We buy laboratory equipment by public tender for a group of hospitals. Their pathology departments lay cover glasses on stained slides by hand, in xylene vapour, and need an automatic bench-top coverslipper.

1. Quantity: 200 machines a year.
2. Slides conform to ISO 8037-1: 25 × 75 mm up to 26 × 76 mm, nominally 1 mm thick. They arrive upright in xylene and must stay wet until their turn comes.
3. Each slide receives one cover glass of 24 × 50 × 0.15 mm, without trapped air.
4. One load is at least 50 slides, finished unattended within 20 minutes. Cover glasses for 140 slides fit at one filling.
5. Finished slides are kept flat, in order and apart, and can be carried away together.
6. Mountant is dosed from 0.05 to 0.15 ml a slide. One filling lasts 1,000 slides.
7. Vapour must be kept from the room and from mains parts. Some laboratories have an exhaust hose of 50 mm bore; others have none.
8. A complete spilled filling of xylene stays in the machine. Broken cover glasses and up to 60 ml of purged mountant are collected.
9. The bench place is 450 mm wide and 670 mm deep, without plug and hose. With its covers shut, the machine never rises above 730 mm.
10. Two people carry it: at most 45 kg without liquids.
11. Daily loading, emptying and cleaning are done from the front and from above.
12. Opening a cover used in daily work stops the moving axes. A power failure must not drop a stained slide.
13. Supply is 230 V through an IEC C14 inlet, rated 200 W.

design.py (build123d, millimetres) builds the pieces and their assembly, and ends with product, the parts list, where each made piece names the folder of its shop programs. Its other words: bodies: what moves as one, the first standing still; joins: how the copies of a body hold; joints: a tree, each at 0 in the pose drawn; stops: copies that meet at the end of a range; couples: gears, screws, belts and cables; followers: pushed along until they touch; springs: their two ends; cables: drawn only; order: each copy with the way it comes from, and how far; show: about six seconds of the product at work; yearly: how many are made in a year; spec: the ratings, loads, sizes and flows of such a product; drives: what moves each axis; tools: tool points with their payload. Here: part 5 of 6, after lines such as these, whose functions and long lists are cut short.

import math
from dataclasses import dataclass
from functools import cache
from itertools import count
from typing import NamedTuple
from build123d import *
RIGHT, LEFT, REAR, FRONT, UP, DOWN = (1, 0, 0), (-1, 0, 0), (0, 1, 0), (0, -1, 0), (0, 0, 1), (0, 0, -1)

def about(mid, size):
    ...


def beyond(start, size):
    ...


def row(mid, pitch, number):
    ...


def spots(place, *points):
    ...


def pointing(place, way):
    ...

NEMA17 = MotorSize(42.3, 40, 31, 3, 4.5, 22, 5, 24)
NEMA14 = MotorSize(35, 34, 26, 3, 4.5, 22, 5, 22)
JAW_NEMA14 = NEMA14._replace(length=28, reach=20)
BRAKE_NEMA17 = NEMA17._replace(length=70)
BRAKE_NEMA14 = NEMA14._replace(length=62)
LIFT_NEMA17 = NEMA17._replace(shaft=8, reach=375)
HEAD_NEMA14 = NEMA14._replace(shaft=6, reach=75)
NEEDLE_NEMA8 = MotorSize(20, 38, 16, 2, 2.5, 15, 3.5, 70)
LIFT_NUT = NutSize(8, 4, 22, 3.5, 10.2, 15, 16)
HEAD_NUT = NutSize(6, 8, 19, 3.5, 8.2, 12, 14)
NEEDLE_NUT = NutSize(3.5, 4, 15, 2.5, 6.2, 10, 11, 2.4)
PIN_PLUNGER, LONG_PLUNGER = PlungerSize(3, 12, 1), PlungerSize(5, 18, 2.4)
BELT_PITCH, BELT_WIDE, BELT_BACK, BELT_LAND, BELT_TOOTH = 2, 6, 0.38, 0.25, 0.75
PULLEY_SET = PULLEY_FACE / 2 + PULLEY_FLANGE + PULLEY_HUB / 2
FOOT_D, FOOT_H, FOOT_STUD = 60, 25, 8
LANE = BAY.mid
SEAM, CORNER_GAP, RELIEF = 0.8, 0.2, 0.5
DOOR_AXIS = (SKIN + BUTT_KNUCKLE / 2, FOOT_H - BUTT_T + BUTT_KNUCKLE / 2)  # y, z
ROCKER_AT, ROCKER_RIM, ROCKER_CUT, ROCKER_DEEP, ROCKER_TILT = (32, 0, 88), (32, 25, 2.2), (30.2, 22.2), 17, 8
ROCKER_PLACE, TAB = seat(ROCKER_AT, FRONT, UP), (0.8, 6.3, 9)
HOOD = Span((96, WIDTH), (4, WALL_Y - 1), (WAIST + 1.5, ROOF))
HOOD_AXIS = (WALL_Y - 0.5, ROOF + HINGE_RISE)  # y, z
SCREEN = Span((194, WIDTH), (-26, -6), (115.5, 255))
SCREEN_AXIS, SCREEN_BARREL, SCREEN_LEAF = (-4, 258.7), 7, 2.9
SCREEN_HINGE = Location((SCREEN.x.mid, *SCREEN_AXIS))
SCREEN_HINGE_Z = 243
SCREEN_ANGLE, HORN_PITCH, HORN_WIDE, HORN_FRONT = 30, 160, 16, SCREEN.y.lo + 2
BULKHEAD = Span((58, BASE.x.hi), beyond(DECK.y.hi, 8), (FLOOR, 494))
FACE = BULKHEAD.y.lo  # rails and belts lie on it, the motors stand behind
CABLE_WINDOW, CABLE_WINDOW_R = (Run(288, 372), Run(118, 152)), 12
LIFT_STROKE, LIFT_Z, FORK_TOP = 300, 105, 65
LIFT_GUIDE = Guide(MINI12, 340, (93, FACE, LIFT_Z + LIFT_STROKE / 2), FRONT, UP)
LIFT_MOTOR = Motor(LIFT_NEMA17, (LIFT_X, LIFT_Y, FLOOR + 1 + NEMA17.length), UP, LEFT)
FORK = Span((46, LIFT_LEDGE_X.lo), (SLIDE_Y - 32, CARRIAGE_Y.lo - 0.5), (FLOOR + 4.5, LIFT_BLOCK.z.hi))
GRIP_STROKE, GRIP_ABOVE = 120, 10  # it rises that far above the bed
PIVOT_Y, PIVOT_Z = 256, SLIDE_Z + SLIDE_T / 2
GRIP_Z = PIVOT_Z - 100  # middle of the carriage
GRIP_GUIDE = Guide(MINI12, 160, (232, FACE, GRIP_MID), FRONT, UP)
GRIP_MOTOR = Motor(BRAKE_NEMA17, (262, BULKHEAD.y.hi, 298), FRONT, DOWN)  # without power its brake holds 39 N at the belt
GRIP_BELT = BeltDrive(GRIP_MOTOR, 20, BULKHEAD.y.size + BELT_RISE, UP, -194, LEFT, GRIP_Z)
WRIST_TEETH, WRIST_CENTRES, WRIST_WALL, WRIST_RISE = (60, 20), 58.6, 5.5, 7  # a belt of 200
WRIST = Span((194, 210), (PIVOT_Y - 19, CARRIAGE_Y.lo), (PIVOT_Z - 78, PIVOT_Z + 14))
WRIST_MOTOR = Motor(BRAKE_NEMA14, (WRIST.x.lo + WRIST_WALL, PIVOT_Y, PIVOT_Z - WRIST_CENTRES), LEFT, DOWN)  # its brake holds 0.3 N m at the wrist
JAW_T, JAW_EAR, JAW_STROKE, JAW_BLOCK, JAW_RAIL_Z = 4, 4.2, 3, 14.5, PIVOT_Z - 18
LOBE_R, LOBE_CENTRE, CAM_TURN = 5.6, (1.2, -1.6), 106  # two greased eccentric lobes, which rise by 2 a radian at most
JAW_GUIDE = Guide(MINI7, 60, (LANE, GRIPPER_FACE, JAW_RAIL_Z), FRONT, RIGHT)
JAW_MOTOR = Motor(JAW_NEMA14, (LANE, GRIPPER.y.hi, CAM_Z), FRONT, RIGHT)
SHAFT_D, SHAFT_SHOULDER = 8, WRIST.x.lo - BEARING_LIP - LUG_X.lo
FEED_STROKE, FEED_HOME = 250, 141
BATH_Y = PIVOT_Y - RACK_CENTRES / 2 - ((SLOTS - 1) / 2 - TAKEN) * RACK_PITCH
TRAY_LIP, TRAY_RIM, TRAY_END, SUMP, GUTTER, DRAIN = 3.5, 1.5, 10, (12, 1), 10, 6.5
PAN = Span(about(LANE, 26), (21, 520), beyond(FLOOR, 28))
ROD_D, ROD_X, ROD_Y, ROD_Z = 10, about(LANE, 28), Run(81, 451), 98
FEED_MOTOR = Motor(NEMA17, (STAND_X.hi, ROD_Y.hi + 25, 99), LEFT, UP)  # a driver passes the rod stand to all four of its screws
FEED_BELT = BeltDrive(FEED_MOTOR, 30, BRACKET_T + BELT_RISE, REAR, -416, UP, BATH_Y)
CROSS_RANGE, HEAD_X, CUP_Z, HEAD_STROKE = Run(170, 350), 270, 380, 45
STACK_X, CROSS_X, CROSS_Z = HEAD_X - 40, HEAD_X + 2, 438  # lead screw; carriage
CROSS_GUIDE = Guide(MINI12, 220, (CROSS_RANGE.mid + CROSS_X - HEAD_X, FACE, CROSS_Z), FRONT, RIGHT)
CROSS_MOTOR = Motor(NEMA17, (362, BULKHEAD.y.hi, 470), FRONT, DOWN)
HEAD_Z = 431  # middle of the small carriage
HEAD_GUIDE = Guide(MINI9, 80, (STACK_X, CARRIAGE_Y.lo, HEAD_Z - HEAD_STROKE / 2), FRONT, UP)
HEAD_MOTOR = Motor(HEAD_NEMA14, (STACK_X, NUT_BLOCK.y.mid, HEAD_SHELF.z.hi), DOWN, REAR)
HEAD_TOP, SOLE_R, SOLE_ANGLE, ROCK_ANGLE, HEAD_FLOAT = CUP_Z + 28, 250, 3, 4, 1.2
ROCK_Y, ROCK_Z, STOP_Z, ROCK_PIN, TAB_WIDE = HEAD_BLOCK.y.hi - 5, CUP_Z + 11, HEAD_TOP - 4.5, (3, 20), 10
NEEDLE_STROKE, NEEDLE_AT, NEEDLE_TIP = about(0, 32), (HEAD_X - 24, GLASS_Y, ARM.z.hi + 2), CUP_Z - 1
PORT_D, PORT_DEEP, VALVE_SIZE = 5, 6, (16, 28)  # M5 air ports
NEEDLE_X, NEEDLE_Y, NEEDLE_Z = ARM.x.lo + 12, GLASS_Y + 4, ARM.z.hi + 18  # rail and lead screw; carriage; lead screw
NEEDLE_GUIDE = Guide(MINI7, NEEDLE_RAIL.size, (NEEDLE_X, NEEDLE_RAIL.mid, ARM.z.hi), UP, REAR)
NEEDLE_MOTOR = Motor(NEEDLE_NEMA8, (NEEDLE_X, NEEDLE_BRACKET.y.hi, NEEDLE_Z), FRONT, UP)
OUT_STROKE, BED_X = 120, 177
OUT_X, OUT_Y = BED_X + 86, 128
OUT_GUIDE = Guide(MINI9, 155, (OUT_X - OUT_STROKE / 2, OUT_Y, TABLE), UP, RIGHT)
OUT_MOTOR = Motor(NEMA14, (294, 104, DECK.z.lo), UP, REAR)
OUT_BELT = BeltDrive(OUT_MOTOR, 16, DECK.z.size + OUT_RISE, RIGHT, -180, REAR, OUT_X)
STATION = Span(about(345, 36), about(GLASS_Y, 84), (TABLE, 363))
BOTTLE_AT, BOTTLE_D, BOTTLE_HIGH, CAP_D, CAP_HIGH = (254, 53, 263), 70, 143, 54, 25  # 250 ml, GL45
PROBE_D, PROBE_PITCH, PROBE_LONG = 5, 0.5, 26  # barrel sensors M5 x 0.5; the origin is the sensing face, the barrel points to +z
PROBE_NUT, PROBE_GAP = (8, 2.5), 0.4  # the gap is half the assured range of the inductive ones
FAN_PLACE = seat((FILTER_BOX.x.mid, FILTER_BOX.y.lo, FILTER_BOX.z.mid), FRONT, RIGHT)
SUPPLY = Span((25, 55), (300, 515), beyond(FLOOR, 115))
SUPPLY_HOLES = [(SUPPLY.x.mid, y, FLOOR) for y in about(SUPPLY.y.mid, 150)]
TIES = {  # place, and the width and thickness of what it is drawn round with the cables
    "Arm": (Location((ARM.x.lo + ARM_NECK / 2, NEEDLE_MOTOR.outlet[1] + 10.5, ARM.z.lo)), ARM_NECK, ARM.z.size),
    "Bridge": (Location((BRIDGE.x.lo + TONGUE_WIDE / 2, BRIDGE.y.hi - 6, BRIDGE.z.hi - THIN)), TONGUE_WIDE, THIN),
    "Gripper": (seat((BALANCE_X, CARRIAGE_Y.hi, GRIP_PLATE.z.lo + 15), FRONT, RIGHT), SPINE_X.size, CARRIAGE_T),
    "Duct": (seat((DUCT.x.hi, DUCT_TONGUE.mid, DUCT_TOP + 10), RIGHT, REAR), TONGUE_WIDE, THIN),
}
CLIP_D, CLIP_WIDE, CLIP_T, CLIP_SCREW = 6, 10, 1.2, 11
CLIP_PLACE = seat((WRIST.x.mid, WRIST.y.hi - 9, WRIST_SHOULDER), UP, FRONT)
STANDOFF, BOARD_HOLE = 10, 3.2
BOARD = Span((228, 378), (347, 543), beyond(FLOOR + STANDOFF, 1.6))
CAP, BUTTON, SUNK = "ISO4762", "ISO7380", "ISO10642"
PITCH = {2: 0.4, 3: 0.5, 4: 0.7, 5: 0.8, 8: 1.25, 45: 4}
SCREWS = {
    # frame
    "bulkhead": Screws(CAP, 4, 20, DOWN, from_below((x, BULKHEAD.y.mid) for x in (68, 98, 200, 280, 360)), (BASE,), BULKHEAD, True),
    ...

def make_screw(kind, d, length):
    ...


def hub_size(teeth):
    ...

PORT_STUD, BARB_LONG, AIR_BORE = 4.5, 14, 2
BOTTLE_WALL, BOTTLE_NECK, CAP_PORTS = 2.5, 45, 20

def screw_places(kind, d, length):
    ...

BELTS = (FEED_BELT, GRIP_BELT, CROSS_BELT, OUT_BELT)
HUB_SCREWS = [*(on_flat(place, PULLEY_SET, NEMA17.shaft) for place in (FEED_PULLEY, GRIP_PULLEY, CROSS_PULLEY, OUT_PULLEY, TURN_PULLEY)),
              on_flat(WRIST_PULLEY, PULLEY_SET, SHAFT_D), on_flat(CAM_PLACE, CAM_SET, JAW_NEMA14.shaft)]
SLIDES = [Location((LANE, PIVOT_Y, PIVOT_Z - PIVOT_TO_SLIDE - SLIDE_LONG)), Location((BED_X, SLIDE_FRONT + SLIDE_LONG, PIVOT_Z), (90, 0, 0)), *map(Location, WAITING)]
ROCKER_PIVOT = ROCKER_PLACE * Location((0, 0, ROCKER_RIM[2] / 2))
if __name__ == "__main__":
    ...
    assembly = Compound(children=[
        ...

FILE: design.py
        *[place * make_screw(BUTTON, 3, 6) for place in screw_places(BUTTON, 3, 6)],  # Button screw M3x6
        *[place * make_screw(BUTTON, 3, 8) for place in screw_places(BUTTON, 3, 8)],  # Button screw M3x8
        *[place * make_screw(BUTTON, 3, 10) for place in screw_places(BUTTON, 3, 10)],  # Button screw M3x10
        *[place * make_screw(BUTTON, 3, 12) for place in screw_places(BUTTON, 3, 12)],  # Button screw M3x12
        *[place * make_screw(BUTTON, 4, 6) for place in screw_places(BUTTON, 4, 6)],  # Button screw M4x6
        *[place * make_screw(BUTTON, 4, 8) for place in screw_places(BUTTON, 4, 8)],  # Button screw M4x8
        *[place * make_screw(BUTTON, 4, 12) for place in screw_places(BUTTON, 4, 12)],  # Button screw M4x12
        *[place * make_screw(SUNK, 3, 6) for place in screw_places(SUNK, 3, 6)],  # Countersunk screw M3x6
        *[place * make_screw(SUNK, 3, 10) for place in screw_places(SUNK, 3, 10)],  # Countersunk screw M3x10
        *[place * make_screw(SUNK, 3, 12) for place in screw_places(SUNK, 3, 12)],  # Countersunk screw M3x12
        *[place * make_screw(SUNK, 3, 16) for place in screw_places(SUNK, 3, 16)],  # Countersunk screw M3x16
        *[place * make_screw(SUNK, 4, 16) for place in screw_places(SUNK, 4, 16)],  # Countersunk screw M4x16
        *[place * make_screw(SUNK, 5, 20) for place in screw_places(SUNK, 5, 20)],  # Countersunk screw M5x20
        *[place * make_screw(SUNK, 5, 25) for place in screw_places(SUNK, 5, 25)],  # Countersunk screw M5x25
    ])


# ---------------------------------------------------------------- the product

def copies(piece, *numbers):
    return [f"{piece}-{n}" for n in numbers or (1,)]


def one_each(*pieces):
    return [f"{piece}-1" for piece in pieces]


def numbered(sets):
    """The copies of each set, from its piece and its points; like pieces are counted through."""
    numbers = {piece: count(1) for piece, _ in sets.values()}
    return {key: [f"{piece}-{next(numbers[piece])}" for _ in points] for key, (piece, points) in sets.items()}


SCREW_COPIES = numbered({key: (s.piece, s.points) for key, s in SCREWS.items()})
WASHER_COPIES = numbered({key: ("Large washer", s.points) for key, s in SCREWS.items() if s.wide})
WAITING_SLIDES = copies("Microscope slide", *range(3, len(SLIDES) + 1))


def made(material, finish, *names):
    return {name: {"folder": name.lower().replace(" ", "_"), "material": material, "finish": finish} for name in names}


def bought(what, material, finish, grams, threads=None, **more):
    return {"bought": what, "material": material, "finish": finish, "grams": grams, **({"threads": threads} if threads else {}), **more}


def thread(d, start, end, male=False, pitch=None):
    return {"male": male, "d": d, "pitch": pitch or PITCH[d], "from": list(start), "to": list(end)}


def stud(d, z, pitch=None):
    return thread(d, (0, 0, z[0]), (0, 0, z[1]), True, pitch)


def motor_pieces(names, size, what, grams):
    holes = [thread(size.screw, (x, y, 0), (x, y, -size.deep)) for x in about(0, size.holes) for y in about(0, size.holes)]
    return {names[0]: bought(what, "laminated steel", "black paint", grams[0], holes), names[1]: bought(what, "stainless steel 303", "steel", grams[1])}


def lead_nut(what, size, grams):
    return bought(what, "brass", "brass", grams, [thread(3, (x, 0, 0), (x, 0, -size.thick)) for x in about(0, size.holes)])


def guide_pieces(axis, guide, grams_a_mm, grams):
    s = guide.size
    what = f"profile rail and carriage miniature {s.wide}, {guide.length:g} long"
    holes = [thread(s.screw, (x, y, s.top), (x, y, s.top - s.deep)) for x in about(0, s.along) for y in about(0, s.across)]
    return {f"{axis} rail": bought(what, "hardened steel", "ground steel", round(grams_a_mm * guide.length)),
            f"{axis} carriage": bought(what, "hardened steel", "ground steel", grams, holes)}


def pulley(teeth, bore, grams):
    hole = thread(3, (hub_size(teeth) / 2, 0, PULLEY_SET), (bore / 2, 0, PULLEY_SET))
    return bought(f"timing pulley GT2, {teeth} teeth, bore {bore}", "aluminium", "aluminium", grams, [hole])


def idler_pieces(name, teeth, grams):
    what = f"idler pulley GT2, {teeth} teeth, on two ball bearings"
    return {name: bought(what, "aluminium", "aluminium", grams), f"{name} race": bought(what, "bearing steel", "steel", 2)}


def belt(length):
    return bought(f"timing belt GT2, {BELT_WIDE} wide, {length} long", "rubber", "black rubber", round(length * 0.008, 1), flexible=True)


def hinge_pieces(name, what, grams, threads=None):
    return {f"{name} hinge {part}": bought(what, "stainless steel 304", "chrome", grams, holes) for part, holes in zip(("base", "leaf"), threads or (None, None))}


ALUMINIUM, SHEET_ALUMINIUM, STAINLESS, ACETAL = "aluminium 6061-T6", "aluminium 5052-H32", "stainless steel 304", "acetal (POM)"
LIFT_UNIT, HEAD_UNIT = "lead screw stepper motor 17 x 40, Tr8 x 4, 375 long, 1.5 A", "lead screw stepper motor 14 x 34, Tr6 x 8, 75 long, 1 A"
NEEDLE_UNIT = "lead screw stepper motor 8 x 38, Tr3.5 x 4, 70 long, 0.03 N m, 0.6 A"
BEARING, MAINS_SWITCH = "flanged ball bearing F696ZZ C3, 6 x 15 x 5", "green illuminated mains rocker switch, sealed to IP65, 2-pole, 16 A, 230 V"
FAN, BOTTLE = "axial fan 80 x 25 with a brushless motor and a speed signal, 24 V 5 W, 120 Pa", "laboratory bottle 250 ml for 1.5 bar, with a GL45 cap, two ports and a dip tube"
PORT, BOTTLE_THREAD = [stud(PORT_D, (-PORT_STUD, 0))], [(0, 0, BOTTLE_HIGH - down) for down in (3, CAP_HIGH - 3)]
BARREL = [stud(PROBE_D, (0, PROBE_LONG - 2), PROBE_PITCH)]
PIN_UNIT, LONG_UNIT = "spring plunger M3 x 12, pin, slot, stainless, 1.5 to 4 N", "spring plunger M5 x 18, pin, slot, stainless, stroke 2.3, 5 to 18 N"
SCREEN_LEAVES = [[thread(3, (x, y, SCREEN_HINGE_Z - SCREEN_AXIS[1]), (x, y + deep, SCREEN_HINGE_Z - SCREEN_AXIS[1])) for x in row(0, 16, 3)]
                 for y, deep in ((-SCREEN_AXIS[0], -SCREEN_LEAF), (SCREEN.y.hi - SCREEN_AXIS[0], SCREEN_LEAF))]

PIECES = {
    **made("steel DC01", "#eeedf0 paint", "Left cover", "Right cover", "Upper housing", "Rear panel", "Door", "Filter box", "Filter cover"),
    **made("mild steel S235", "#eeedf0 paint", "Spigot"),
    **made("galvanised steel DX51D", "zinc steel", "Duct", "Duct wall", "Partition"),
    **made("acrylic", "#0018e0 clear", "Hood shell", "Left cheek", "Right cheek"),
    **made(ALUMINIUM, "#dcdee0 aluminium", "Screen case", "Front chute plate", "Rear chute plate"),
    **made(ALUMINIUM, "aluminium", "Base", "Bulkhead", "Deck", "Post", "Door post", "Ledge", "Stay", "Entry guide", "Lift shelf", "Lift block", "Steady",
           "Rod stand", "Motor stand", "Idler stand", "Carrier", "Grip plate", "Wrist block", "Gripper body", "Head plate", "Head shelf", "Nut block",
           "Head arm", "Hanger", "Head block", "Bed", "Bed block", "Manifold", "Tray", "Positioner", "Belt clamp", "Clamp plate", "Needle slide",
           "Needle bracket", "Glass box"),
    **made(SHEET_ALUMINIUM, "aluminium", "Screen back", "Sensor plate"),
    **made(STAINLESS, "stainless steel", "Fascia", "Foot plate", "Chute guard", "Fork", "Bath shell", "Bath side", "Adapter", "Flag", "Jaw", "Work guard",
           "Cable bridge", "Waste box", "Waste side", "Bottle well", "Jaw spring", "Balance spring", "Head spring",
           "Backing plate", "Riser guard", "Drip pan", "Pan end", "Liner wall", "Liner floor", "Hinge strip"),
    **made("stainless steel 303", "stainless steel", "Knob", "Wrist shaft", "Needle holder", "Station pin", "Idler spacer"),
    **made("brass C360", "brass", "Cam"),
    **made(ACETAL, "white plastic", "Glass station", "Park bracket"),
    **made(ACETAL, "dark grey plastic", "Magazine", "Rack"),
    **made("FR4", "green plastic", "Controller board"),
    **motor_pieces(("Large motor", "Large rotor"), NEMA17, "NEMA stepper motor 17 x 40, 0.42 N m, 1.5 A", (274, 6)),
    **motor_pieces(("Brake motor", "Brake motor rotor"), BRAKE_NEMA17,
                   "NEMA stepper motor 17 x 40, 0.42 N m, 1.5 A, with a spring-applied brake 0.25 N m, 24 V 4 W; 70 long", (444, 6)),
    **motor_pieces(("Medium motor", "Medium rotor"), NEMA14, "NEMA stepper motor 14 x 34, 0.18 N m, 1 A", (170, 5)),
    **motor_pieces(("Wrist motor", "Wrist rotor"), BRAKE_NEMA14,
                   "NEMA stepper motor 14 x 34, 0.18 N m, 1 A, with a spring-applied brake 0.1 N m, 24 V 3 W; 62 long", (270, 5)),
    **motor_pieces(("Jaw motor", "Jaw rotor"), JAW_NEMA14, "NEMA stepper motor 14 x 28, D shaft 5, 0.125 N m, 1 A", (140, 4)),
    **motor_pieces(("Lift motor", "Lift lead screw"), LIFT_NEMA17, LIFT_UNIT, (270, 140)),
    **motor_pieces(("Head motor", "Head lead screw"), HEAD_NEMA14, HEAD_UNIT, (170, 18)),
    **motor_pieces(("Needle motor", "Needle lead screw"), NEEDLE_NEMA8, NEEDLE_UNIT, (75, 6)),
    "Lift nut": lead_nut(LIFT_UNIT, LIFT_NUT, 13),
    "Head nut": lead_nut(HEAD_UNIT, HEAD_NUT, 9),
    "Needle nut": bought(NEEDLE_UNIT, "brass", "brass", 4.5),
    **guide_pieces("Lift", LIFT_GUIDE, 0.65, 34), **guide_pieces("Grip", GRIP_GUIDE, 0.65, 34), **guide_pieces("Cross", CROSS_GUIDE, 0.65, 34),
    **guide_pieces("Head", HEAD_GUIDE, 0.38, 16), **guide_pieces("Out", OUT_GUIDE, 0.38, 16), **guide_pieces("Jaw", JAW_GUIDE, 0.22, 10),
    **guide_pieces("Needle", NEEDLE_GUIDE, 0.22, 10),
    "Guide rod": bought("ground shaft 10 h8 x 370, hardened stainless", "stainless steel 420", "ground steel", 220),
    "Carrier bush": bought("flanged polymer bush 10 x 12 x 10", "PTFE compound", "#d8c878 plastic", 1),
    "Steady bush": bought("flanged polymer bush 8 x 10 x 8", "PTFE compound", "#d8c878 plastic", 1),
    "Bearing outer ring": bought(BEARING, "bearing steel", "ground steel", 3),
    "Bearing inner ring": bought(BEARING, "bearing steel", "ground steel", 1.3),
    "E-clip": {"bought": "DIN6799 5"},
    "Feed pulley": pulley(FEED_BELT.teeth, 5, 10), "Pulley": pulley(GRIP_BELT.teeth, 5, 6), "Out pulley": pulley(OUT_BELT.teeth, 5, 4),
    "Wrist pulley": pulley(WRIST_TEETH[0], SHAFT_D, 32),
    **idler_pieces("Feed idler", FEED_BELT.teeth, 8), **idler_pieces("Idler", GRIP_BELT.teeth, 4), **idler_pieces("Out idler", OUT_BELT.teeth, 3),
    **{f"{axis} belt": belt(2 * drive.centres + drive.teeth * BELT_PITCH) for axis, drive in zip(("Feed", "Grip", "Cross", "Out"), BELTS)},
    "Wrist belt": belt(200),
    "Spring anchor": bought("spring anchor post M3 x 8", STAINLESS, "stainless steel", 1, [stud(3, (-3, 0))]),
    "Buffer": bought("rubber buffer 8 x 12 with a stud M3", "rubber FKM", "black rubber", 1.5, [stud(3, (-5, 0))]),
    "Feed buffer": bought("rubber buffer 10 x 20 with a stud M3", "rubber FKM", "black rubber", 3.3, [stud(3, (-5, 0))]),
    "Dowel": {"bought": "ISO2338 3x20"}, "Frame dowel": {"bought": "ISO2338 4x16"}, "Arm dowel": {"bought": "ISO2338 3x10"},
    "Spring plunger": bought(PIN_UNIT, STAINLESS, "stainless steel", 0.5, [stud(PIN_PLUNGER.d, (-PIN_PLUNGER.long, 0))]),
    "Plunger pin": bought(PIN_UNIT, STAINLESS, "stainless steel", 0.03),
    "Bath plunger": bought(LONG_UNIT, STAINLESS, "stainless steel", 1.8, [stud(LONG_PLUNGER.d, (-LONG_PLUNGER.long, 0))]),
    "Bath plunger pin": bought(LONG_UNIT, STAINLESS, "stainless steel", 0.2),
    "Light barrier": bought("slotted light barrier 5 V, gap 5, with lead", "PC", "black plastic", 3),
    "Barrier spacer": bought("round aluminium spacer for M3, 6 x 3.2, 3 long", "aluminium", "aluminium", 0.16),
    "Proximity switch": bought("inductive proximity switch M5 x 0.5, factor 1, range 1 on any metal, 24 V, with lead", STAINLESS, "stainless steel", 3, BARREL),
    "Reflex sensor": bought("diffuse light sensor M5 x 0.5, 24 V, with lead", STAINLESS, "stainless steel", 3, BARREL),
    "Beam sender": bought("through-beam sender with a slit mask 0.5 x 3, 24 V, with lead", "PBT", "black plastic", 4),
    "Beam receiver": bought("through-beam receiver with a slit mask 0.5 x 3, 24 V, with lead", "PBT", "black plastic", 4),
    "Hood switch": bought("reed switch in a case, 30 V 0.5 A", "PBT", "black plastic", 5),
    "Magnet": {"bought": "MAGNET 8x5"},
    "Door catch": bought("magnetic catch 20 N with a built-in door switch, 30 V 0.5 A", "PA6", "black plastic", 22),
    "Suction cup": bought("bellows vacuum cup 10, FKM, push-on", "rubber FKM", "black rubber", 0.7, flexible=True),
    "Cup fitting": bought("fitting M5 for a push-on vacuum cup", "brass", "nickel", 2.2, [stud(PORT_D, (0, PORT_STUD))]),
    "Hose barb": bought("hose barb M5 for a bore of 2.5", "brass", "nickel", 2, PORT),
    "Air valve": bought("3/2 solenoid valve M5, 24 V 2 W", "brass", "nickel", 28, PORT),
    "Dosing valve": bought("2/2 solenoid valve M5, PTFE and FFKM, 24 V 2 W", STAINLESS, "stainless steel", 28, PORT),
    "Pressure sensor": bought("pressure sensor M5, -100 to 100 kPa, 5 V", STAINLESS, "stainless steel", 12, PORT),
    "Needle": bought("dispensing needle M5, bore 1", "stainless steel 316", "stainless steel", 2, [stud(PORT_D, (0, PORT_STUD))]),
    "Pump": bought("brushless diaphragm air pump 24 V 6 W, 3 l/min, -70 to 100 kPa", "PPS", "black plastic", 190),
    "Bottle": bought(BOTTLE, "glass", "clear", 190, [thread(BOTTLE_NECK, *BOTTLE_THREAD, True)]),
    "Bottle cap": bought(BOTTLE, "PP", "blue plastic", 24, [thread(BOTTLE_NECK, *BOTTLE_THREAD)]),
    "O-ring": {"bought": "ORING 7x1.5", "material": "rubber FKM"},
    "Vial": bought("glass vial 18 x 42", "glass", "clear", 7),
    "Microscope slide": bought("microscope slide 25 x 75 x 1, ISO 8037-1", "glass", "clear", 4.7, prop=True),
    "Cover glasses": bought("160 cover glasses 24 x 50", "glass", "clear", 72, prop=True),
    "Touch panel": bought("7 inch touch panel with serial port, 24 V 5 W", "glass", "#2f302c plastic", 260),
    "Mains switch": bought(MAINS_SWITCH, "pa66", "black plastic", 12),
    "Rocker": bought(MAINS_SWITCH, "pc", "#12a84c plastic", 4),
    "Mains inlet": bought("IEC appliance inlet C14, 10 A, with fuse T3.15 A, snap-in, 1.5 mm panel", "pa6", "black plastic", 17),
    "Power supply": bought("enclosed power supply 230 V to 24 V 200 W, 215 x 115 x 30, with terminal cover", "aluminium", "aluminium", 660,
                           [thread(4, at, at + Vector(0, 0, 5)) for at in (Vector(hole) - SUPPLY.corner for hole in SUPPLY_HOLES)]),
    "Receptacle": bought("fully insulated crimp terminal, receptacle 6.3 x 0.8, 1.5 mm2", "brass", "blue plastic", 1),
    "Earth terminal": bought("ring terminal M4, 1.5 mm2", "copper", "tin", 1),
    "Panel earth terminal": bought("ring terminal M3, 1.5 mm2", "copper", "tin", 1),
    **{f"Toothed washer M{d}": bought(f"toothed lock washer DIN 6797 A, M{d}", "spring steel", "zinc steel", grams) for d, grams in ((3, 0.05), (4, 0.1))},
    "Earth nut": {"bought": "ISO4032 M3"},
    "Lock nut": bought("sensor lock nut M5 x 0.5", STAINLESS, "stainless steel", 0.7, [thread(PROBE_D, (0, 0, 0), (0, 0, PROBE_NUT[1]), pitch=PROBE_PITCH)]),
    "Fan frame": bought(FAN, "PBT", "black plastic", 55),
    "Fan rotor": bought(FAN, "PBT", "black plastic", 25),
    "Carbon filter": bought("activated carbon filter cassette 104 x 104 x 45, honeycomb, with a 4 mm foam gasket on each face", "foam", "black foam", 180),
    "Cable bush": bought("push-in cable bush 8 x 6, panel 6", "PA6", "black plastic", 0.3),
    "Cover grommet": bought("rubber grommet 10 x 7, panel 1.5", "rubber NBR", "black rubber", 0.6),
    "Screen grommet": bought("rubber grommet 10 x 7, panel 2", "rubber NBR", "black rubber", 0.6),
    "Duct grommet": bought("rubber grommet 18 x 14, panel 1", "rubber FKM", "black rubber", 1.5),
    "Grommet strip": bought("rubber grommet strip, panel 8, 215 long", "rubber NBR", "black rubber", 4),
    **{f"{site} cable tie": bought("cable tie 2.5 x 100, nylon, 80 N", "pa66", "white plastic", 0.3, flexible=True) for site in TIES},
    "Cable clip": bought("nylon P-clip 6 mm, 10 wide, M4, black", "pa6", "black plastic", 0.6, flexible=True),
    **hinge_pieces("Hood", "torque hinge 48 x 44, 1 N m", 24),
    **hinge_pieces("Screen", "torque hinge 48 x 20, 2 N m, tapped M3", 22, SCREEN_LEAVES),
    **hinge_pieces("Door", "butt hinge 30 x 30", 5),
    "Foot": bought("rubber foot 60 x 25 with a stud M8", "rubber NBR", "black rubber", 95, [stud(FOOT_STUD, (0, 9))]),
    "Hood bumper": {"bought": "FOOT 8x1.5"},
    "Standoff": bought("hexagon standoff M3 x 10, male and female", "brass", "nickel", 2, [stud(3, (-6, 0)), thread(3, (0, 0, STANDOFF), (0, 0, STANDOFF - 6))]),
    "Weld stud": bought("weld stud M3 x 6, ISO 13918 PT, steel 4.8, copper plated", "mild steel S235", "copper plated steel", 0.35, [stud(3, (2, 6))]),
    "Clinch nut M3": {"bought": "CLINCH M3"}, "Clinch nut M4": {"bought": "CLINCH M4"},
    "Washer": {"bought": "ISO7089 M3"}, "Nut": {"bought": "ISO10511 M3"},
    "Large washer": bought("large or penny washer ISO7093 M3, 9 x 0.8, zinc steel", "mild steel", "zinc steel", 0.35),
    "Set screw M3x4": {"bought": "ISO4026 M3x4"}, "Set screw M4x5": {"bought": "ISO4026 M4x5"},
    "Head plug": {"bought": "ISO4026 M4x4"}, "Manifold plug": {"bought": "ISO4026 M5x5"},
    **{s.piece: {"bought": f"{s.kind} M{s.d}x{s.length}", "finish": "stainless steel"} for s in SCREWS.values()},
}

BODIES = {
    "frame": [],
    "bath": [*one_each("Carrier", "Tray", "Bath shell", "Adapter", "Flag", "Belt clamp", "Clamp plate", "Bath plunger", "Bath plunger pin"),
             *copies("Carrier bush", 1, 2, 3, 4), *copies("Bath side", 1, 2), *copies("Rack", 1, 2), *WAITING_SLIDES],
    "feed rotor": ["Large rotor-1", "Feed pulley-1", "Set screw M3x4-1"],
    "feed idler": ["Feed idler-1"],
    "wrist": [*one_each("Grip carriage", "Grip plate", "Wrist block", "Wrist belt", "Proximity switch", "Cable clip", "Gripper cable tie"),
              "Belt clamp-2", "Clamp plate-2", "Flag-2", "Spring anchor-3", "Wrist motor-1", "Lock nut-1", *copies("Bearing outer ring", 1, 2)],
    "grip rotor": ["Brake motor rotor-1", "Pulley-1", "Set screw M3x4-2"],
    "grip idler": ["Idler-1"],
    "gripper": [*one_each("Gripper body", "Wrist shaft", "Wrist pulley", "E-clip", "Jaw motor", "Jaw rail"), "Set screw M3x4-6", "Set screw M4x5-5",
                "Proximity switch-2", "Lock nut-2", *copies("Bearing inner ring", 1, 2), "Microscope slide-1"],
    "wrist rotor": ["Wrist rotor-1", "Pulley-3", "Set screw M3x4-5"],
    "cam": ["Jaw rotor-1", "Cam-1", "Set screw M3x4-7"],
    "right jaw": ["Jaw-1", "Jaw carriage-1", "Spring anchor-2"],
    "left jaw": ["Jaw-2", "Jaw carriage-2", "Spring anchor-1"],
    "traverse": [*one_each("Cross carriage", "Head plate", "Head shelf", "Head motor", "Head rail", "Cable bridge", "Bridge cable tie"),
                 "Belt clamp-3", "Clamp plate-3", "Flag-3", "Light barrier-4"],
    "cross rotor": ["Large rotor-2", "Pulley-2", "Set screw M3x4-3"],
    "cross idler": ["Idler-2"],
    "head": [*one_each("Head carriage", "Nut block", "Head nut", "Head arm", "Hanger", "Needle rail", "Needle bracket", "Needle motor", "Arm cable tie"),
             "Flag-4", "Buffer-7", *copies("Proximity switch", 3, 4), *copies("Lock nut", 3, 7), *copies("Dowel", 1, 2), *copies("Arm dowel", 1, 2)],
    "head rotor": ["Head lead screw-1"],
    "needle": one_each("Needle carriage", "Needle slide", "Needle nut", "Needle holder", "O-ring", "Needle", "Dosing valve"),
    "needle rotor": ["Needle lead screw-1"],
    "head block": [*one_each("Head block", "Hose barb", "Head plug"), *copies("Cup fitting", 1, 2), *copies("Suction cup", 1, 2), "Reflex sensor-1", "Lock nut-4"],
    "bed": [*one_each("Out carriage", "Bed block", "Bed"), "Belt clamp-4", "Clamp plate-4", "Flag-5", "Microscope slide-2"],
    "out rotor": ["Medium rotor-1", "Out pulley-1", "Set screw M3x4-4"],
    "out idler": ["Out idler-1"],
    "fork": [*one_each("Lift carriage", "Lift block", "Lift nut", "Fork"), *copies("Magazine", 1, 2)],
    "lift rotor": ["Lift lead screw-1"],
    "hood": [*one_each("Hood shell", "Left cheek", "Right cheek", "Magnet"), *copies("Hood hinge leaf", 1, 2, 3), *copies("Backing plate", 1, 2, 3), *copies("Nut", *range(1, 7))],
    "door": [*one_each("Door", "Knob"), *copies("Door hinge leaf", 1, 2), *copies("Weld stud", 1, 2, 3, 4), *copies("Washer", 1, 2, 3, 4), *copies("Nut", 7, 8, 9, 10)],
    "screen": one_each("Screen case", "Screen back", "Touch panel", "Screen hinge leaf", "Screen grommet"),
    "rocker": ["Rocker-1"],
    "fan": ["Fan rotor-1"],
}
for key, screws in SCREWS.items():
    BODIES[screws.body] += SCREW_COPIES[key] + WASHER_COPIES.get(key, [])


def joined(how, to, *others):
    return [[other, to, how] for other in others]


JOINS = [
    *joined("press", "Upper housing-1", *copies("Clinch nut M3", *range(1, 7)), *copies("Clinch nut M4", 1, 2, 3, 4)),
    *joined("press", "Filter box-1", *copies("Clinch nut M3", *range(7, 17))), *joined("press", "Duct-1", *copies("Clinch nut M3", 17, 18)),
    # The receptacles are pushed on and grip by their own spring
    *joined("press", "Mains switch-1", *copies("Receptacle", 1, 2, 3, 4)), *joined("press", "Mains inlet-1", *copies("Receptacle", 5, 6, 7)),
    *joined("weld", "Door-1", *copies("Weld stud", 1, 2, 3, 4)),
    *joined("press", "Carrier-1", *copies("Carrier bush", 1, 2, 3, 4)),
    *joined("press", "Steady-1", "Steady bush-1"), *joined("press", "Deck-1", *copies("Cable bush", 1, 2, 3, 4)),
    *joined("press", "Wrist block-1", *copies("Bearing outer ring", 1, 2)),
    *joined("press", "Wrist shaft-1", *copies("Bearing inner ring", 1, 2)),
    *joined("press", "Hanger-1", *copies("Dowel", 1, 2)), *joined("press", "Head arm-1", *copies("Arm dowel", 1, 2)),
    *joined("press", "Bulkhead-1", *copies("Frame dowel", 1, 2)), *joined("press", "Front chute plate-1", *copies("Frame dowel", 3, 4)),
    *joined("press", "Rear chute plate-1", *copies("Frame dowel", 5, 6)),
    *joined("press", "Cup fitting-1", "Suction cup-1"), *joined("press", "Cup fitting-2", "Suction cup-2"),
    *joined("press", "Glass station-1", *copies("Station pin", 1, 2)),
    *joined("glue", "Hood shell-1", "Left cheek-1", "Right cheek-1"),
    *joined("glue", "Right cheek-1", "Magnet-1"),
    *joined("glue", "Fascia-1", "Hood bumper-1"), *joined("glue", "Right cover-1", "Hood bumper-2"),
    *joined("weld", "Left cover-1", "Weld stud-5"), *joined("weld", "Rear panel-1", "Weld stud-6"),
    *joined("weld", "Right cover-1", "Weld stud-7"), *joined("weld", "Upper housing-1", "Weld stud-8"),
    # Bath, pan, waste box, liner and spigot are TIG welded, tight all round; the seams under the bath are dressed flush
    *joined("weld", "Bath shell-1", *copies("Bath side", 1, 2)), *joined("weld", "Drip pan-1", *copies("Pan end", 1, 2)),
    *joined("weld", "Waste box-1", *copies("Waste side", 1, 2)), *joined("weld", "Liner floor-1", "Liner wall-1"), *joined("weld", "Filter cover-1", "Spigot-1"),
    *joined("snap", "Duct wall-1", "Duct grommet-1"), *joined("tie", "Duct wall-1", "Duct cable tie-1"),

    *joined("snap", "Wrist shaft-1", "E-clip-1"), *joined("snap", "Left cover-1", "Mains switch-1"), *joined("snap", "Rear panel-1", "Mains inlet-1"),
    *joined("snap", "Right cover-1", "Cover grommet-1"), *joined("snap", "Screen back-1", "Screen grommet-1"),
    *joined("snap", "Bulkhead-1", "Grommet strip-1"), *joined("snap", "Needle holder-1", "O-ring-1"),
    *joined("tie", "Head arm-1", "Arm cable tie-1"), *joined("tie", "Cable bridge-1", "Bridge cable tie-1"), *joined("tie", "Grip plate-1", "Gripper cable tie-1"),
    *joined("rests", "Tray-1", "Bath shell-1"), *joined("rests", "Bath shell-1", "Adapter-1"), *joined("rests", "Adapter-1", *copies("Rack", 1, 2)),
    *joined("rests", "Rack-2", *WAITING_SLIDES), *joined("rests", "Bed-1", "Microscope slide-2"),
    *joined("rests", "Fork-1", "Magazine-1"), *joined("rests", "Magazine-1", "Magazine-2"),
    *joined("rests", "Glass station-1", "Glass box-1"), *joined("rests", "Glass box-1", "Cover glasses-1"),
    *joined("rests", "Deck-1", "Waste box-1", "Vial-1"), *joined("rests", "Base-1", "Drip pan-1"),
    *joined("rests", "Bottle well-1", "Liner floor-1"), *joined("rests", "Liner floor-1", "Bottle-1"),
    *joined("rests", "Needle slide-1", "Needle holder-1"),  # its O-ring also grips in the bore
]


def joint(name, kind, on, moves, at, axis, limits=None, **more):
    return {"name": name, "type": kind, "on": on, "moves": moves, "at": list(at), "axis": list(axis), **({"range": list(limits)} if limits else {}), **more}


def spinning(body, on, at, axis):
    return joint(body, "hinge", on, body, at, axis)


PICK, DOSE, LAY = STATION.x.mid - HEAD_X, BED_X - NEEDLE_AT[0], BED_X - HEAD_X  # places of the traverse
FEED_RANGE = beyond(round(FEED_HOME - BATH_Y, 1), FEED_STROKE)
HOOD_ANGLE, SQUARE = 185, 90
JOINTS = [
    joint("bath feed", "slide", "frame", "bath", (LANE, BATH_Y, ROD_Z), REAR, FEED_RANGE),
    joint("gripper lift", "slide", "frame", "wrist", GRIP_GUIDE.block(GRIP_Z).position, UP, beyond(GRIP_ABOVE, -GRIP_STROKE)),
    joint("slide turn", "hinge", "wrist", "gripper", (WRIST.x.mid, PIVOT_Y, PIVOT_Z), LEFT, (0, SQUARE)),
    joint("jaw cam", "hinge", "gripper", "cam", JAW_MOTOR.at, FRONT, (0, CAM_TURN)),
    joint("right jaw", "slide", "gripper", "right jaw", JAW_GUIDE.block(LANE + JAW_BLOCK).position, RIGHT, (0, JAW_STROKE)),
    joint("left jaw", "slide", "gripper", "left jaw", JAW_GUIDE.block(LANE - JAW_BLOCK).position, LEFT, (0, JAW_STROKE)),
    joint("head traverse", "slide", "frame", "traverse", CROSS_GUIDE.block(CROSS_X).position, RIGHT, (x - HEAD_X for x in CROSS_RANGE)),
    # The head has its whole stroke where nothing stands under it; over bed, box and slide the controller stops it sooner.
    joint("head lift", "slide", "traverse", "head", HEAD_GUIDE.block(HEAD_Z).position, UP, (-HEAD_STROKE, 0), after={"outfeed": -OUT_STROKE}),
    joint("head rock", "turn-slide", "head", "head block", (HEAD_X, ROCK_Y, ROCK_Z), UP, about=list(LEFT), range={"slide": [0, HEAD_FLOAT], "turn": [0, ROCK_ANGLE]}),
    joint("needle stroke", "slide", "head", "needle", NEEDLE_GUIDE.block(NEEDLE_Y).position, REAR, NEEDLE_STROKE),
    joint("outfeed", "slide", "frame", "bed", OUT_GUIDE.block(OUT_X).position, RIGHT, (-OUT_STROKE, 0)),
    joint("magazine lift", "slide", "frame", "fork", LIFT_GUIDE.block(LIFT_Z).position, UP, (0, LIFT_STROKE)),
    *(spinning(f"{axis} {part}", "frame", at, drive.motor.shaft)
      for axis, drive in zip(("feed", "grip", "cross", "out"), BELTS) for part, at in (("rotor", drive.motor.at), ("idler", drive.idler_at))),
    spinning("wrist rotor", "wrist", WRIST_MOTOR.at, LEFT),
    spinning("head rotor", "traverse", HEAD_MOTOR.at, UP),
    spinning("needle rotor", "head", NEEDLE_MOTOR.at, REAR),
    spinning("lift rotor", "frame", LIFT_MOTOR.at, UP),
    spinning("fan", "frame", FAN_PLACE.position, FRONT),
    joint("hood", "hinge", "frame", "hood", (HOOD.x.mid, *HOOD_AXIS), LEFT, (0, HOOD_ANGLE), holds_by=["Hood hinge base-1", "Hood hinge leaf-1"]),
    joint("screen", "hinge", "frame", "screen", SCREEN_HINGE.position, LEFT, (0, SCREEN_ANGLE), holds_by=["Screen hinge base-1", "Screen hinge leaf-1"]),
    # The door's magnetic catch holds it shut; a hand lets it down.
    joint("door", "hinge", "frame", "door", (LANE, *DOOR_AXIS), RIGHT, (0, SQUARE), holds_by="hand"),
    joint("rocker", "hinge", "frame", "rocker", ROCKER_PIVOT.position, pointing(ROCKER_PLACE, REAR), (0, 2 * ROCKER_TILT), holds_by=["Mains switch-1", "Rocker-1"]),
]

COUPLES = [
    *(couple for k, (axis, slide, wheel, idler) in enumerate((
        ("feed", "bath feed", "Feed pulley-1", "Feed idler-1"), ("grip", "gripper lift", "Pulley-1", "Idler-1"),
        ("cross", "head traverse", "Pulley-2", "Idler-2"), ("out", "outfeed", "Out pulley-1", "Out idler-1")))
      for couple in (
        {"follows": f"{axis} rotor", "drive": slide, "ratio": round(BELTS[k].degrees_a_mm, 3), "between": [wheel, f"Belt clamp-{k + 1}"], "belt": f"{axis.title()} belt-1"},
        {"follows": f"{axis} idler", "drive": f"{axis} rotor", "between": [idler, wheel], "belt": f"{axis.title()} belt-1"})),
    {"follows": "wrist rotor", "drive": "slide turn", "between": ["Pulley-3", "Wrist pulley-1"], "belt": "Wrist belt-1"},
    {"follows": "head rotor", "drive": "head lift", "ratio": -360 / HEAD_NUT.lead, "between": ["Head lead screw-1", "Head nut-1"], "unit": True},
    {"follows": "needle rotor", "drive": "needle stroke", "ratio": -360 / NEEDLE_NUT.lead, "between": ["Needle lead screw-1", "Needle nut-1"], "unit": True},
    {"follows": "lift rotor", "drive": "magazine lift", "ratio": -360 / LIFT_NUT.lead, "between": ["Lift lead screw-1", "Lift nut-1"], "unit": True},
]

BRAKED = one_each("Brake motor", "Wrist motor")
# Rated is 40% of a stepper's holding torque, which it keeps at speed; lead screws pass 40 to 50% of it on.
DRIVES = [{"joint": name, "by": by, "rated": rated, "peak": peak, "speed": speed, "brake": by[0] in BRAKED} for name, by, rated, peak, speed in (
    ("bath feed", ["Large motor-1", "Large rotor-1"], 17, 40, 50),
    ("gripper lift", ["Brake motor-1", "Brake motor rotor-1"], 26, 60, 200),
    ("slide turn", ["Wrist motor-1", "Wrist rotor-1"], 0.22, 0.5, 180),
    ("jaw cam", ["Jaw motor-1", "Jaw rotor-1"], 0.05, 0.11, 900),
    ("head traverse", ["Large motor-2", "Large rotor-2"], 26, 60, 250),
    ("head lift", ["Head motor-1", "Head lead screw-1"], 28, 70, 80),
    ("needle stroke", ["Needle motor-1", "Needle lead screw-1"], 8, 20, 60),
    ("outfeed", ["Medium motor-1", "Medium rotor-1"], 14, 33, 150),
    ("magazine lift", ["Lift motor-1", "Lift lead screw-1"], 105, 260, 30),
    ("fan", ["Fan frame-1", "Fan rotor-1"], 0.002, 0.004, 15000))]


def spring(copy, place, coil, first, second):
    start, end = spots(place, (0, 0, 0), (0, 0, coil.fitted))
    return {"copy": copy, "from": [first, list(start)], "to": [second, list(end)]}


# ---------------------------------------------------------------- order of assembly

def put(way, *names, travel=60, **more):
    return {"put": list(names), "from": list(way), "travel": travel, **more}


def first(*names):
    return {"put": list(names)}


def group(name, *steps):
    return {"group": name, "steps": list(steps)}


def screw_in(*keys):
    return [put(SCREWS[key].way, *names[key], travel=SCREWS[key].length + 5) for key in keys for names in (WASHER_COPIES, SCREW_COPIES) if key in names]


def wind(name, how="wound"):
    return {"put": [name], "in_place": how}


def fit_rail(axis, guide, at, aside):
    """The screws under the carriage go in with the carriage pushed along."""
    key, carriage = f"{axis.lower()} rail", f"{axis} carriage-1"
    covered = [abs(Vector(hole).dot(Vector(guide.along)) - at) < guide.size.block_long / 2 + guide.size.head / 2 for hole in guide.holes]
    free, hidden = ([name for name, under in zip(SCREW_COPIES[key], covered) if under == state] for state in (False, True))
    return [put(guide.normal, f"{axis} rail-1", carriage), put(guide.normal, *free, travel=20),
            put(guide.normal, *hidden, travel=20, aside={carriage: list(Vector(guide.along) * aside)})]


def fit_pulley(motor, wheel, number):
    return [put(motor.shaft, wheel, travel=30), put(pointing(HUB_SCREWS[number - 1], UP), f"Set screw M3x4-{number}", travel=12)]


def fit_belt(axis, k):
    """The belt is laid round its pulleys and the clamp closes it; then the motor is pushed aside and screwed tight."""
    place = BELTS[k - 1].clamp
    halves = [{"put": [f"{piece}-{k}"], "path": [list(pointing(place, way)) for way in ((0, side, 0), (0, 0, 20))]}
              for piece, side in (("Belt clamp", 1), ("Clamp plate", -1))]
    return [wind(f"{axis.title()} belt-1"), *halves, *screw_in(f"{axis} belt", f"{axis} motor")]


def fit_earth(k, way):
    return [put(way, name, travel=100) for name in (f"Weld stud-{4 + k}", f"Panel earth terminal-{k}", f"Toothed washer M3-{k}", f"Earth nut-{k}")]


ORDER = [
    first("Base-1"), put(UP, *copies("Standoff", *range(1, 7))), put(UP, "Controller board-1"), *screw_in("board"),
    # bath feed
    group("left sensor plate", first("Sensor plate-1"), put(RIGHT, "Beam sender-1"), *screw_in("beam sender")), put(UP, "@left sensor plate"),
    group("right sensor plate", first("Sensor plate-2"), put(LEFT, "Beam receiver-1"), *screw_in("beam receiver")), put(UP, "@right sensor plate"),
    *screw_in("sensor plates"),
    put(UP, "Light barrier-6"), *screw_in("lift barrier"),
    group("feed drive", first("Motor stand-1"), put(RIGHT, "Large motor-1", "Large rotor-1"), *fit_pulley(FEED_MOTOR, "Feed pulley-1", 1)),
    put(UP, "@feed drive", travel=100), *screw_in("motor stand"),
    group("feed return", first("Idler stand-1"), put(LEFT, "Feed idler-1", "Feed idler race-1"), *screw_in("feed idler")),
    put(UP, "@feed return", travel=100), *screw_in("idler stand"), *fit_belt("feed", 1),
    group("bath carriage", first("Carrier-1"), put(FRONT, *copies("Carrier bush", 1, 2)), put(REAR, *copies("Carrier bush", 3, 4)),
          put(FRONT, "Flag-1"), *screw_in("feed flag"),
          put(REAR, *copies("Guide rod", 1, 2), travel=130),
          group("front rod stand", first("Rod stand-1"), put(REAR, "Light barrier-1", "Feed buffer-1"), *screw_in("feed barrier")), put(FRONT, "@front rod stand"),
          put(REAR, "Rod stand-2"), put(FRONT, "Feed buffer-2"), put(LEFT, *copies("Set screw M4x5", 1, 3), travel=12), put(RIGHT, *copies("Set screw M4x5", 2, 4), travel=12)),
    put(UP, "@bath carriage", travel=180), *screw_in("rod stands", "feed clamp"),
    group("tray", first("Tray-1"), put(REAR, "Bath plunger-1", "Bath plunger pin-1")), put(UP, "@tray", travel=90), *screw_in("tray"),
    group("pan", first("Drip pan-1"), put(FRONT, "Pan end-1"), put(REAR, "Pan end-2")), put(FRONT, "@pan", travel=530),
    # bulkhead with the magazine lift and the drives of gripper and head
    group("bulkhead", first("Bulkhead-1"), put(DOWN, *copies("Frame dowel", 1, 2)),
          *fit_rail("Lift", LIFT_GUIDE, LIFT_Z, 60), *fit_rail("Grip", GRIP_GUIDE, GRIP_Z, -60), *fit_rail("Cross", CROSS_GUIDE, CROSS_X, 60),
          put(FRONT, *copies("Buffer", 1, 2, 3, 4), "Spring anchor-4"), put(FRONT, "Balance spring-1"),
          put(FRONT, *copies("Light barrier", 2, 3)), *screw_in("grip barrier", "cross barrier"),
          put(REAR, "Brake motor-1", "Brake motor rotor-1"), put(REAR, "Large motor-2", "Large rotor-2"),
          *fit_pulley(GRIP_MOTOR, "Pulley-1", 2), *fit_pulley(CROSS_MOTOR, "Pulley-2", 3),
          put(FRONT, "Idler-1", "Idler race-1"), put(FRONT, "Idler-2", "Idler race-2"), *screw_in("grip idler", "cross idler"),
          *fit_belt("grip", 2), *fit_belt("cross", 3),
          put(FRONT, "Ledge-1"), *screw_in("ledge"), put(REAR, "Grommet strip-1")),
    put(UP, "@bulkhead", travel=200), *screw_in("bulkhead"),
    group("lift drive", first("Lift motor-1", "Lift lead screw-1", "Lift nut-1"), put(UP, "Lift shelf-1", travel=400), *screw_in("lift motor"),
          put(UP, "Lift block-1", travel=350)),
    put(LEFT, "@lift drive", travel=130), *screw_in("lift block", "lift shelf", "lift nut"),
    group("steady", first("Steady-1"), put(UP, "Steady bush-1")), {"put": ["@steady"], "path": [[0, 0, 12], [0, -80, 0]]}, *screw_in("steady"),
    {"put": ["Fork-1"], "path": [[0, 0, 8], [-90, 0, 0]]}, *screw_in("fork"),
    # gripper
    group("gripper unit", first("Wrist block-1"),
          put(LEFT, "Bearing outer ring-1", "Bearing inner ring-1"), put(LEFT, "Wrist shaft-1"),  # a sleeve through the empty seat backs the inner ring
          put(RIGHT, "Bearing outer ring-2", "Bearing inner ring-2"),  # pressed on both rings at once
          put(LEFT, "Proximity switch-1"), put(LEFT, "Lock nut-1"),
          put(RIGHT, "Wrist motor-1", "Wrist rotor-1"), *fit_pulley(WRIST_MOTOR, "Pulley-3", 5),
          put(FRONT, "E-clip-1"), put(LEFT, "Wrist pulley-1"), put(FRONT, "Set screw M3x4-6"), wind("Wrist belt-1"), *screw_in("wrist motor"),
          group("hand", first("Gripper body-1"), put(REAR, "Proximity switch-2"), put(REAR, "Lock nut-2"),
                put(REAR, "Jaw motor-1", "Jaw rotor-1"), *screw_in("jaw motor"), put(FRONT, "Cam-1"), put(UP, "Set screw M3x4-7"),
                put(FRONT, "Jaw rail-1", *copies("Jaw carriage", 1, 2)),
                put(FRONT, *SCREW_COPIES["jaw rail"][:2], travel=20, aside={"Jaw carriage-1": [4, 0, 0], "Jaw carriage-2": [24, 0, 0]}),
                put(FRONT, *SCREW_COPIES["jaw rail"][2:], travel=20, aside={"Jaw carriage-1": [-24, 0, 0], "Jaw carriage-2": [-4, 0, 0]}),
                put(FRONT, *copies("Jaw", 1, 2)), *screw_in("right jaw", "left jaw"),
                put(FRONT, *copies("Spring anchor", 1, 2)), put(FRONT, "Jaw spring-1")),
          put(LEFT, "@hand"), put(FRONT, "Set screw M4x5-5"),
          put(REAR, "Grip plate-1"), *screw_in("wrist block"), put(REAR, "Spring anchor-3"),
          put(FRONT, "Flag-2"), put(UP, "Cable clip-1"), *screw_in("grip flag", "clip"), wind("Gripper cable tie-1", "tied")),
    {"put": ["@gripper unit"], "path": [[0, -20, 0], [0, 0, 30], [0, -300, 0]]}, *screw_in("grip plate", "grip clamp"),
    # chute, posts, air and electrics
    group("rear chute", first("Rear chute plate-1"), put(DOWN, *copies("Frame dowel", 5, 6)),
          put(REAR, "Reflex sensor-3"), put(REAR, "Lock nut-6"), put(REAR, "Stay-1"), *screw_in("stay front")),
    group("front chute", first("Front chute plate-1"), put(DOWN, *copies("Frame dowel", 3, 4))),
    *({"put": [plate], "path": [[0, 0, 10], [-90, 0, 0]]} for plate in ("@rear chute", "@front chute")), *screw_in("rear plate", "stay rear", "front plate"),
    put(RIGHT, "Entry guide-1"), *screw_in("entry guide"),
    put(LEFT, "Partition-1", travel=90), *screw_in("partition front", "partition rear", "partition foot"),
    group("duct wall", first("Duct wall-1"), put(RIGHT, "Duct grommet-1")), put(REAR, "@duct wall", travel=240), *screw_in("duct wall"),
    group("duct", first("Duct-1"), put(LEFT, *copies("Clinch nut M3", 17, 18))), put(REAR, "@duct", travel=240), *screw_in("duct foot", "duct lip"),
    put(UP, *copies("Cable clip", 2, 3, 4)), *screw_in("mains clips"),
    put(UP, *copies("Post", 1, 2, 3), "Door post-1"), *screw_in("posts"), put(RIGHT, "Door catch-1"), *screw_in("catch"),
    put(UP, "Power supply-1", *copies("Earth terminal", *range(1, 7)), *copies("Pump", 1, 2), travel=600), put(UP, *copies("Toothed washer M4", *range(1, 7)), travel=600),
    *screw_in("supply", "earth", "pumps"),
    group("air block", first("Manifold-1"), put(LEFT, "Manifold plug-1"), put(RIGHT, "Manifold plug-2"),
          put(UP, *copies("Hose barb", 2, 3), *copies("Pressure sensor", 1, 2), *copies("Air valve", 1, 2))),
    put(UP, "@air block"), *screw_in("manifold"),
    # deck with the outfeed
    group("deck", first("Deck-1"), put(DOWN, *copies("Cable bush", 1, 2, 3, 4), "Reflex sensor-2"), put(DOWN, "Lock nut-5"),
          group("positioner", first("Positioner-1"), put(RIGHT, "Spring plunger-1", "Plunger pin-1")), put(UP, "@positioner"), *screw_in("positioner"),
          put(DOWN, "Medium motor-1", "Medium rotor-1"), *fit_pulley(OUT_MOTOR, "Out pulley-1", 4),
          put(UP, "Idler spacer-1"), put(UP, "Out idler-1", "Out idler race-1"), *screw_in("out idler"), *fit_belt("out", 4),
          *fit_rail("Out", OUT_GUIDE, OUT_X, -60), put(UP, *copies("Barrier spacer", 1, 2)),
          put(UP, *copies("Buffer", 5, 6), "Light barrier-5", "Hood switch-1"), *screw_in("out barrier", "hood switch"),
          put(UP, "Work guard-1"), *screw_in("work guard"), put(UP, "Bed block-1", travel=20),
          group("bed", first("Bed-1"), put(UP, "Flag-5"), *screw_in("out flag")), put(UP, "@bed", travel=30), *screw_in("bed", "out clamp"),
          group("station", first("Glass station-1"), put(UP, *copies("Station pin", 1, 2))), put(UP, "@station"),
          put(UP, "Park bracket-1"), put(DOWN, "Bottle well-1"), *screw_in("station", "park", "bottle well")),
    put(FRONT, "@deck", travel=340), *screw_in("deck front", "deck rear"),
    group("waste box", first("Waste box-1"), put(LEFT, "Waste side-1"), put(RIGHT, "Waste side-2")), put(UP, "@waste box"),
    put(UP, "Glass box-1", "Vial-1", "Microscope slide-2"), put(UP, "Cover glasses-1"),
    group("liner", first("Liner floor-1"), put(UP, "Liner wall-1")), put(UP, "@liner", travel=90), put(UP, "Bottle-1", "Bottle cap-1", travel=90),
    # head
    group("head unit", first("Head plate-1"), *fit_rail("Head", HEAD_GUIDE, HEAD_Z, -38),
          put(FRONT, "Light barrier-4", "Flag-3", "Cable bridge-1"), *screw_in("head barrier", "cross flag", "bridge"),
          group("head drive", first("Head shelf-1"), put(UP, "Head motor-1", "Head lead screw-1", travel=80), *screw_in("head motor"), put(DOWN, "Head nut-1", travel=80),
                put(DOWN, "Nut block-1", travel=70), put(FRONT, "Flag-4"), *screw_in("head flag")),
          put(FRONT, "@head drive"), *screw_in("head shelf", "nut block"),
          group("head block", first("Head block-1"), put(FRONT, "Head plug-1"), put(UP, "Hanger-1"), put(RIGHT, *copies("Dowel", 1, 2)),
                put(DOWN, *copies("Cup fitting", 1, 2)), put(DOWN, *copies("Suction cup", 1, 2)),
                put(UP, "Reflex sensor-1"), put(UP, "Lock nut-4"), put(UP, "Hose barb-1", "Head spring-1")),
          group("arm", first("Head arm-1"), *fit_rail("Needle", NEEDLE_GUIDE, NEEDLE_Y, 19), put(UP, "Needle slide-1"), *screw_in("needle slide"),
                group("needle drive", first("Needle bracket-1"), put(REAR, *copies("Proximity switch", 3, 4)), put(REAR, *copies("Lock nut", 3, 7)),
                      put(REAR, "Needle motor-1", "Needle lead screw-1", travel=80), *screw_in("needle motor")),
                put(REAR, "@needle drive", travel=170), *screw_in("needle bracket"), put(FRONT, "Needle nut-1"), *screw_in("needle nut"),
                put(UP, "Buffer-7", *copies("Arm dowel", 1, 2)), put(DOWN, "@head block"), *screw_in("hanger")),
          put(DOWN, "@arm"), *screw_in("arm")),
    {"put": ["@head unit"], "path": [[0, -3, 0], [0, 0, 20], [0, -9, 0], [0, 0, 260]]}, *screw_in("head plate", "cross clamp"),
    wind("Arm cable tie-1", "tied"), wind("Bridge cable tie-1", "tied"), wind("Duct cable tie-1", "tied"),
    group("dispenser", first("Needle holder-1"), put(DOWN, "O-ring-1"), put(DOWN, "Needle-1"), put(UP, "Dosing valve-1")), put(UP, "@dispenser"),
    # bath
    group("bath", first("Bath shell-1"), put(LEFT, "Bath side-1"), put(RIGHT, "Bath side-2"), put(UP, "Adapter-1", travel=70),
          put(UP, *copies("Rack", 1, 2), travel=70), put(UP, *WAITING_SLIDES, travel=70)),
    {"put": ["@bath"], "path": [[0, 0, TRAY_LIP + RELIEF], [0, -300, 0]]},
    {"put": ["Microscope slide-1"], "path": [[0, 0, -20], [0, -30, 0]]},
    # covers
    group("left side", first("Left cover-1"), *fit_earth(1, RIGHT), put(FRONT, "Mains switch-1", "Rocker-1"), put(REAR, *copies("Receptacle", 1, 2, 3, 4))),
    put(LEFT, "@left side", travel=100), *screw_in("left cover"),
    group("right side", first("Screen back-1"), put(REAR, "Screen grommet-1"), put(REAR, "Screen hinge base-1", "Screen hinge leaf-1"), *screw_in("screen leaf"),
          group("screen", first("Screen case-1"), put(REAR, "Touch panel-1")), put(FRONT, "@screen"), *screw_in("screen back"),
          group("right cover", first("Right cover-1"), *fit_earth(3, REAR), put(FRONT, "Cover grommet-1"), put(UP, "Hood bumper-2")),
          put(REAR, "@right cover"), *screw_in("screen hinge")),
    put(RIGHT, "@right side", travel=220), *screw_in("right cover"),
    put(FRONT, "Fascia-1"), *screw_in("fascia"), put(UP, "Hood bumper-1"),
    group("door", first("Door-1"), put(REAR, *copies("Weld stud", 1, 2, 3, 4)), put(FRONT, "Knob-1"), *screw_in("knob"),
          put(REAR, "Door hinge base-1", "Door hinge leaf-1"), put(REAR, "Door hinge base-2", "Door hinge leaf-2"),
          put(REAR, *copies("Washer", 1, 2, 3, 4)), put(REAR, *copies("Nut", 7, 8, 9, 10))),
    put(FRONT, "@door"), put(DOWN, *copies("Hinge strip", 1, 2)), *screw_in("door hinges"),
    put(LEFT, "Riser guard-1", travel=100), *screw_in("riser guard"),
    put(LEFT, "Foot plate-1"), put(RIGHT, "Chute guard-1", travel=30), *screw_in("foot plate front", "foot plate rear", "guard front", "guard rear"),
    group("upper housing", first("Upper housing-1"), *fit_earth(4, LEFT), put(DOWN, *copies("Clinch nut M3", *range(1, 7))), put(FRONT, *copies("Clinch nut M4", 1, 2, 3, 4))),
    put(UP, "@upper housing", travel=290), *screw_in("wall"),
    group("rear", first("Rear panel-1"), *fit_earth(2, FRONT), put(REAR, "Mains inlet-1"), put(FRONT, *copies("Receptacle", 5, 6, 7)),
          group("filter box", first("Filter box-1"), put(REAR, *copies("Clinch nut M3", *range(7, 11))), put(FRONT, *copies("Clinch nut M3", *range(11, 17)))),
          put(FRONT, "@filter box"), *screw_in("filter box"),
          put(FRONT, "Fan frame-1", "Fan rotor-1"), *screw_in("fan"), put(REAR, "Carbon filter-1", travel=80),
          group("filter cover", first("Filter cover-1"), put(REAR, "Spigot-1")), put(REAR, "@filter cover"), *screw_in("filter cover")),
    put(REAR, "@rear", travel=120), *screw_in("rear panel", "rear panel top"),
    group("hood", first("Hood shell-1"), put(LEFT, "Left cheek-1"), put(RIGHT, "Right cheek-1"), put(LEFT, "Magnet-1"),
          put(UP, "Hood hinge base-1", "Hood hinge leaf-1"), put(UP, "Hood hinge base-2", "Hood hinge leaf-2"),
          put(UP, "Hood hinge base-3", "Hood hinge leaf-3"), *screw_in("hood"),
          put(DOWN, *copies("Backing plate", 1, 2, 3)), put(DOWN, *copies("Nut", *range(1, 7)))),
    put(UP, "@hood", travel=290), *screw_in("hood hinges"),
    put(UP, "Magazine-1", travel=560), put(UP, "Magazine-2", travel=420), put(DOWN, *copies("Foot", 1, 2, 3, 4)),
]


# ---------------------------------------------------------------- cables and hoses
#
# Supply rails
#   230 V, 2 A   C14 inlet with a fuse T3.15 A -> two-pole rocker -> power supply
#   earth        from the inlet to the base; from screws of their own in the base to the supply, both covers, upper housing and rear panel
#   24 V, 8.3 A  power supply -> board terminal -> fuse 6.3 A; feeds the screen, fan, pumps, valves and the 24 V sensors
#   24 V motors  from the 24 V rail through a sealed relay and an inrush limiter (9 A at most); the relay's coil lies in series with the
#                hood's and the door's reed switch, and with a transistor that the controller opens only while the fan has been running
#   5 V, 1 A     step-down converter on the board; feeds the microcontroller, the drivers' logic, light barriers and pressure sensors
# The reed switches also disable the drivers directly. The controller reads them and the motors' rail, and so finds a welded relay.
# Loads and inputs, each with one cable to its socket on the board
#   nine steppers (1.5 A a phase at most)     one A4988 module with a heat sink each, 2 A; four cores of 0.34 mm2 (0.08 for the needle's 0.6 A); no encoders
#   brakes of gripper lift and wrist, 0.3 A   fed from the motors' rail through two MOSFETs in series: the controller's, and one that the reed switches open
#   two pumps and three valves                one MOSFET with a freewheel diode each
#   fan, 0.2 A                                runs whenever the mains is on; three cores, with its speed signal
#   six light barriers, four proximity switches, three reflex sensors, the beam's sender and receiver, two pressure sensors    three cores each
#   touch panel                               24 V and a serial line
# Air: the left pump draws the cups through the left valve; the right pump presses on the bottle through the right one.

MOTOR_LEAD, SENSOR_LEAD, CORE, MAINS_LEAD, HOSE, BEND = 3.5, 2.2, 1.4, 2.5, 4, 3.4
OVER_THE_PAN, OVER_THE_FORK = PAN.z.hi + 7, FORK.z.hi + LIFT_STROKE + 6.5


def cable(d, finish, *points):
    """A run through corners that are rounded. A name among the points says which body carries the ones after it."""
    corners, body = [], "frame"
    for point in points:
        if isinstance(point, str):
            body = point
        else:
            corners.append((body, Vector(point)))
    legs = [(b - a).normalized() for (_, a), (_, b) in zip(corners, corners[1:])]
    stations = [(*corners[0], legs[0])]
    for (body, corner), before, after in zip(corners[1:], legs, legs[1:]):
        back = BEND * d * math.tan(math.radians(before.get_angle(after)) / 2)
        stations += [(body, corner - before * back, before), (body, corner + after * back, after)][:2 if back > 0.1 else 1]
    stations.append((*corners[-1], legs[-1]))
    return {"d": d, "finish": finish, "through": [[body, [round(v, 2) for v in at], [round(v, 3) for v in way]] for body, at, way in stations]}


def moved(point, x=0, y=0, z=0):
    return Vector(point) + Vector(x, y, z)


def plugged(socket, high=100, end=0):
    return ["frame", (*socket, high), (*socket, BOARD.z.hi + end)]


def window(column, tier=0):
    """A cable's lane through the bulkhead's window."""
    x, z = CABLE_WINDOW[0].lo + 8 + 5 * column, CABLE_WINDOW[1].lo + 7 + 7 * tier
    return ["frame", (x, FACE - 22, z), (x, BULKHEAD.y.hi + 12, z)]


def through_the_clip(aside, out):
    """Over the wrist block's shoulder and down beside it."""
    start, end = spots(CLIP_PLACE, (aside, -39, CLIP_T + CLIP_D / 2), (aside, out, CLIP_T + CLIP_D / 2))
    return ["wrist", start, end, (*end[:2], WRIST.z.lo + 4)]
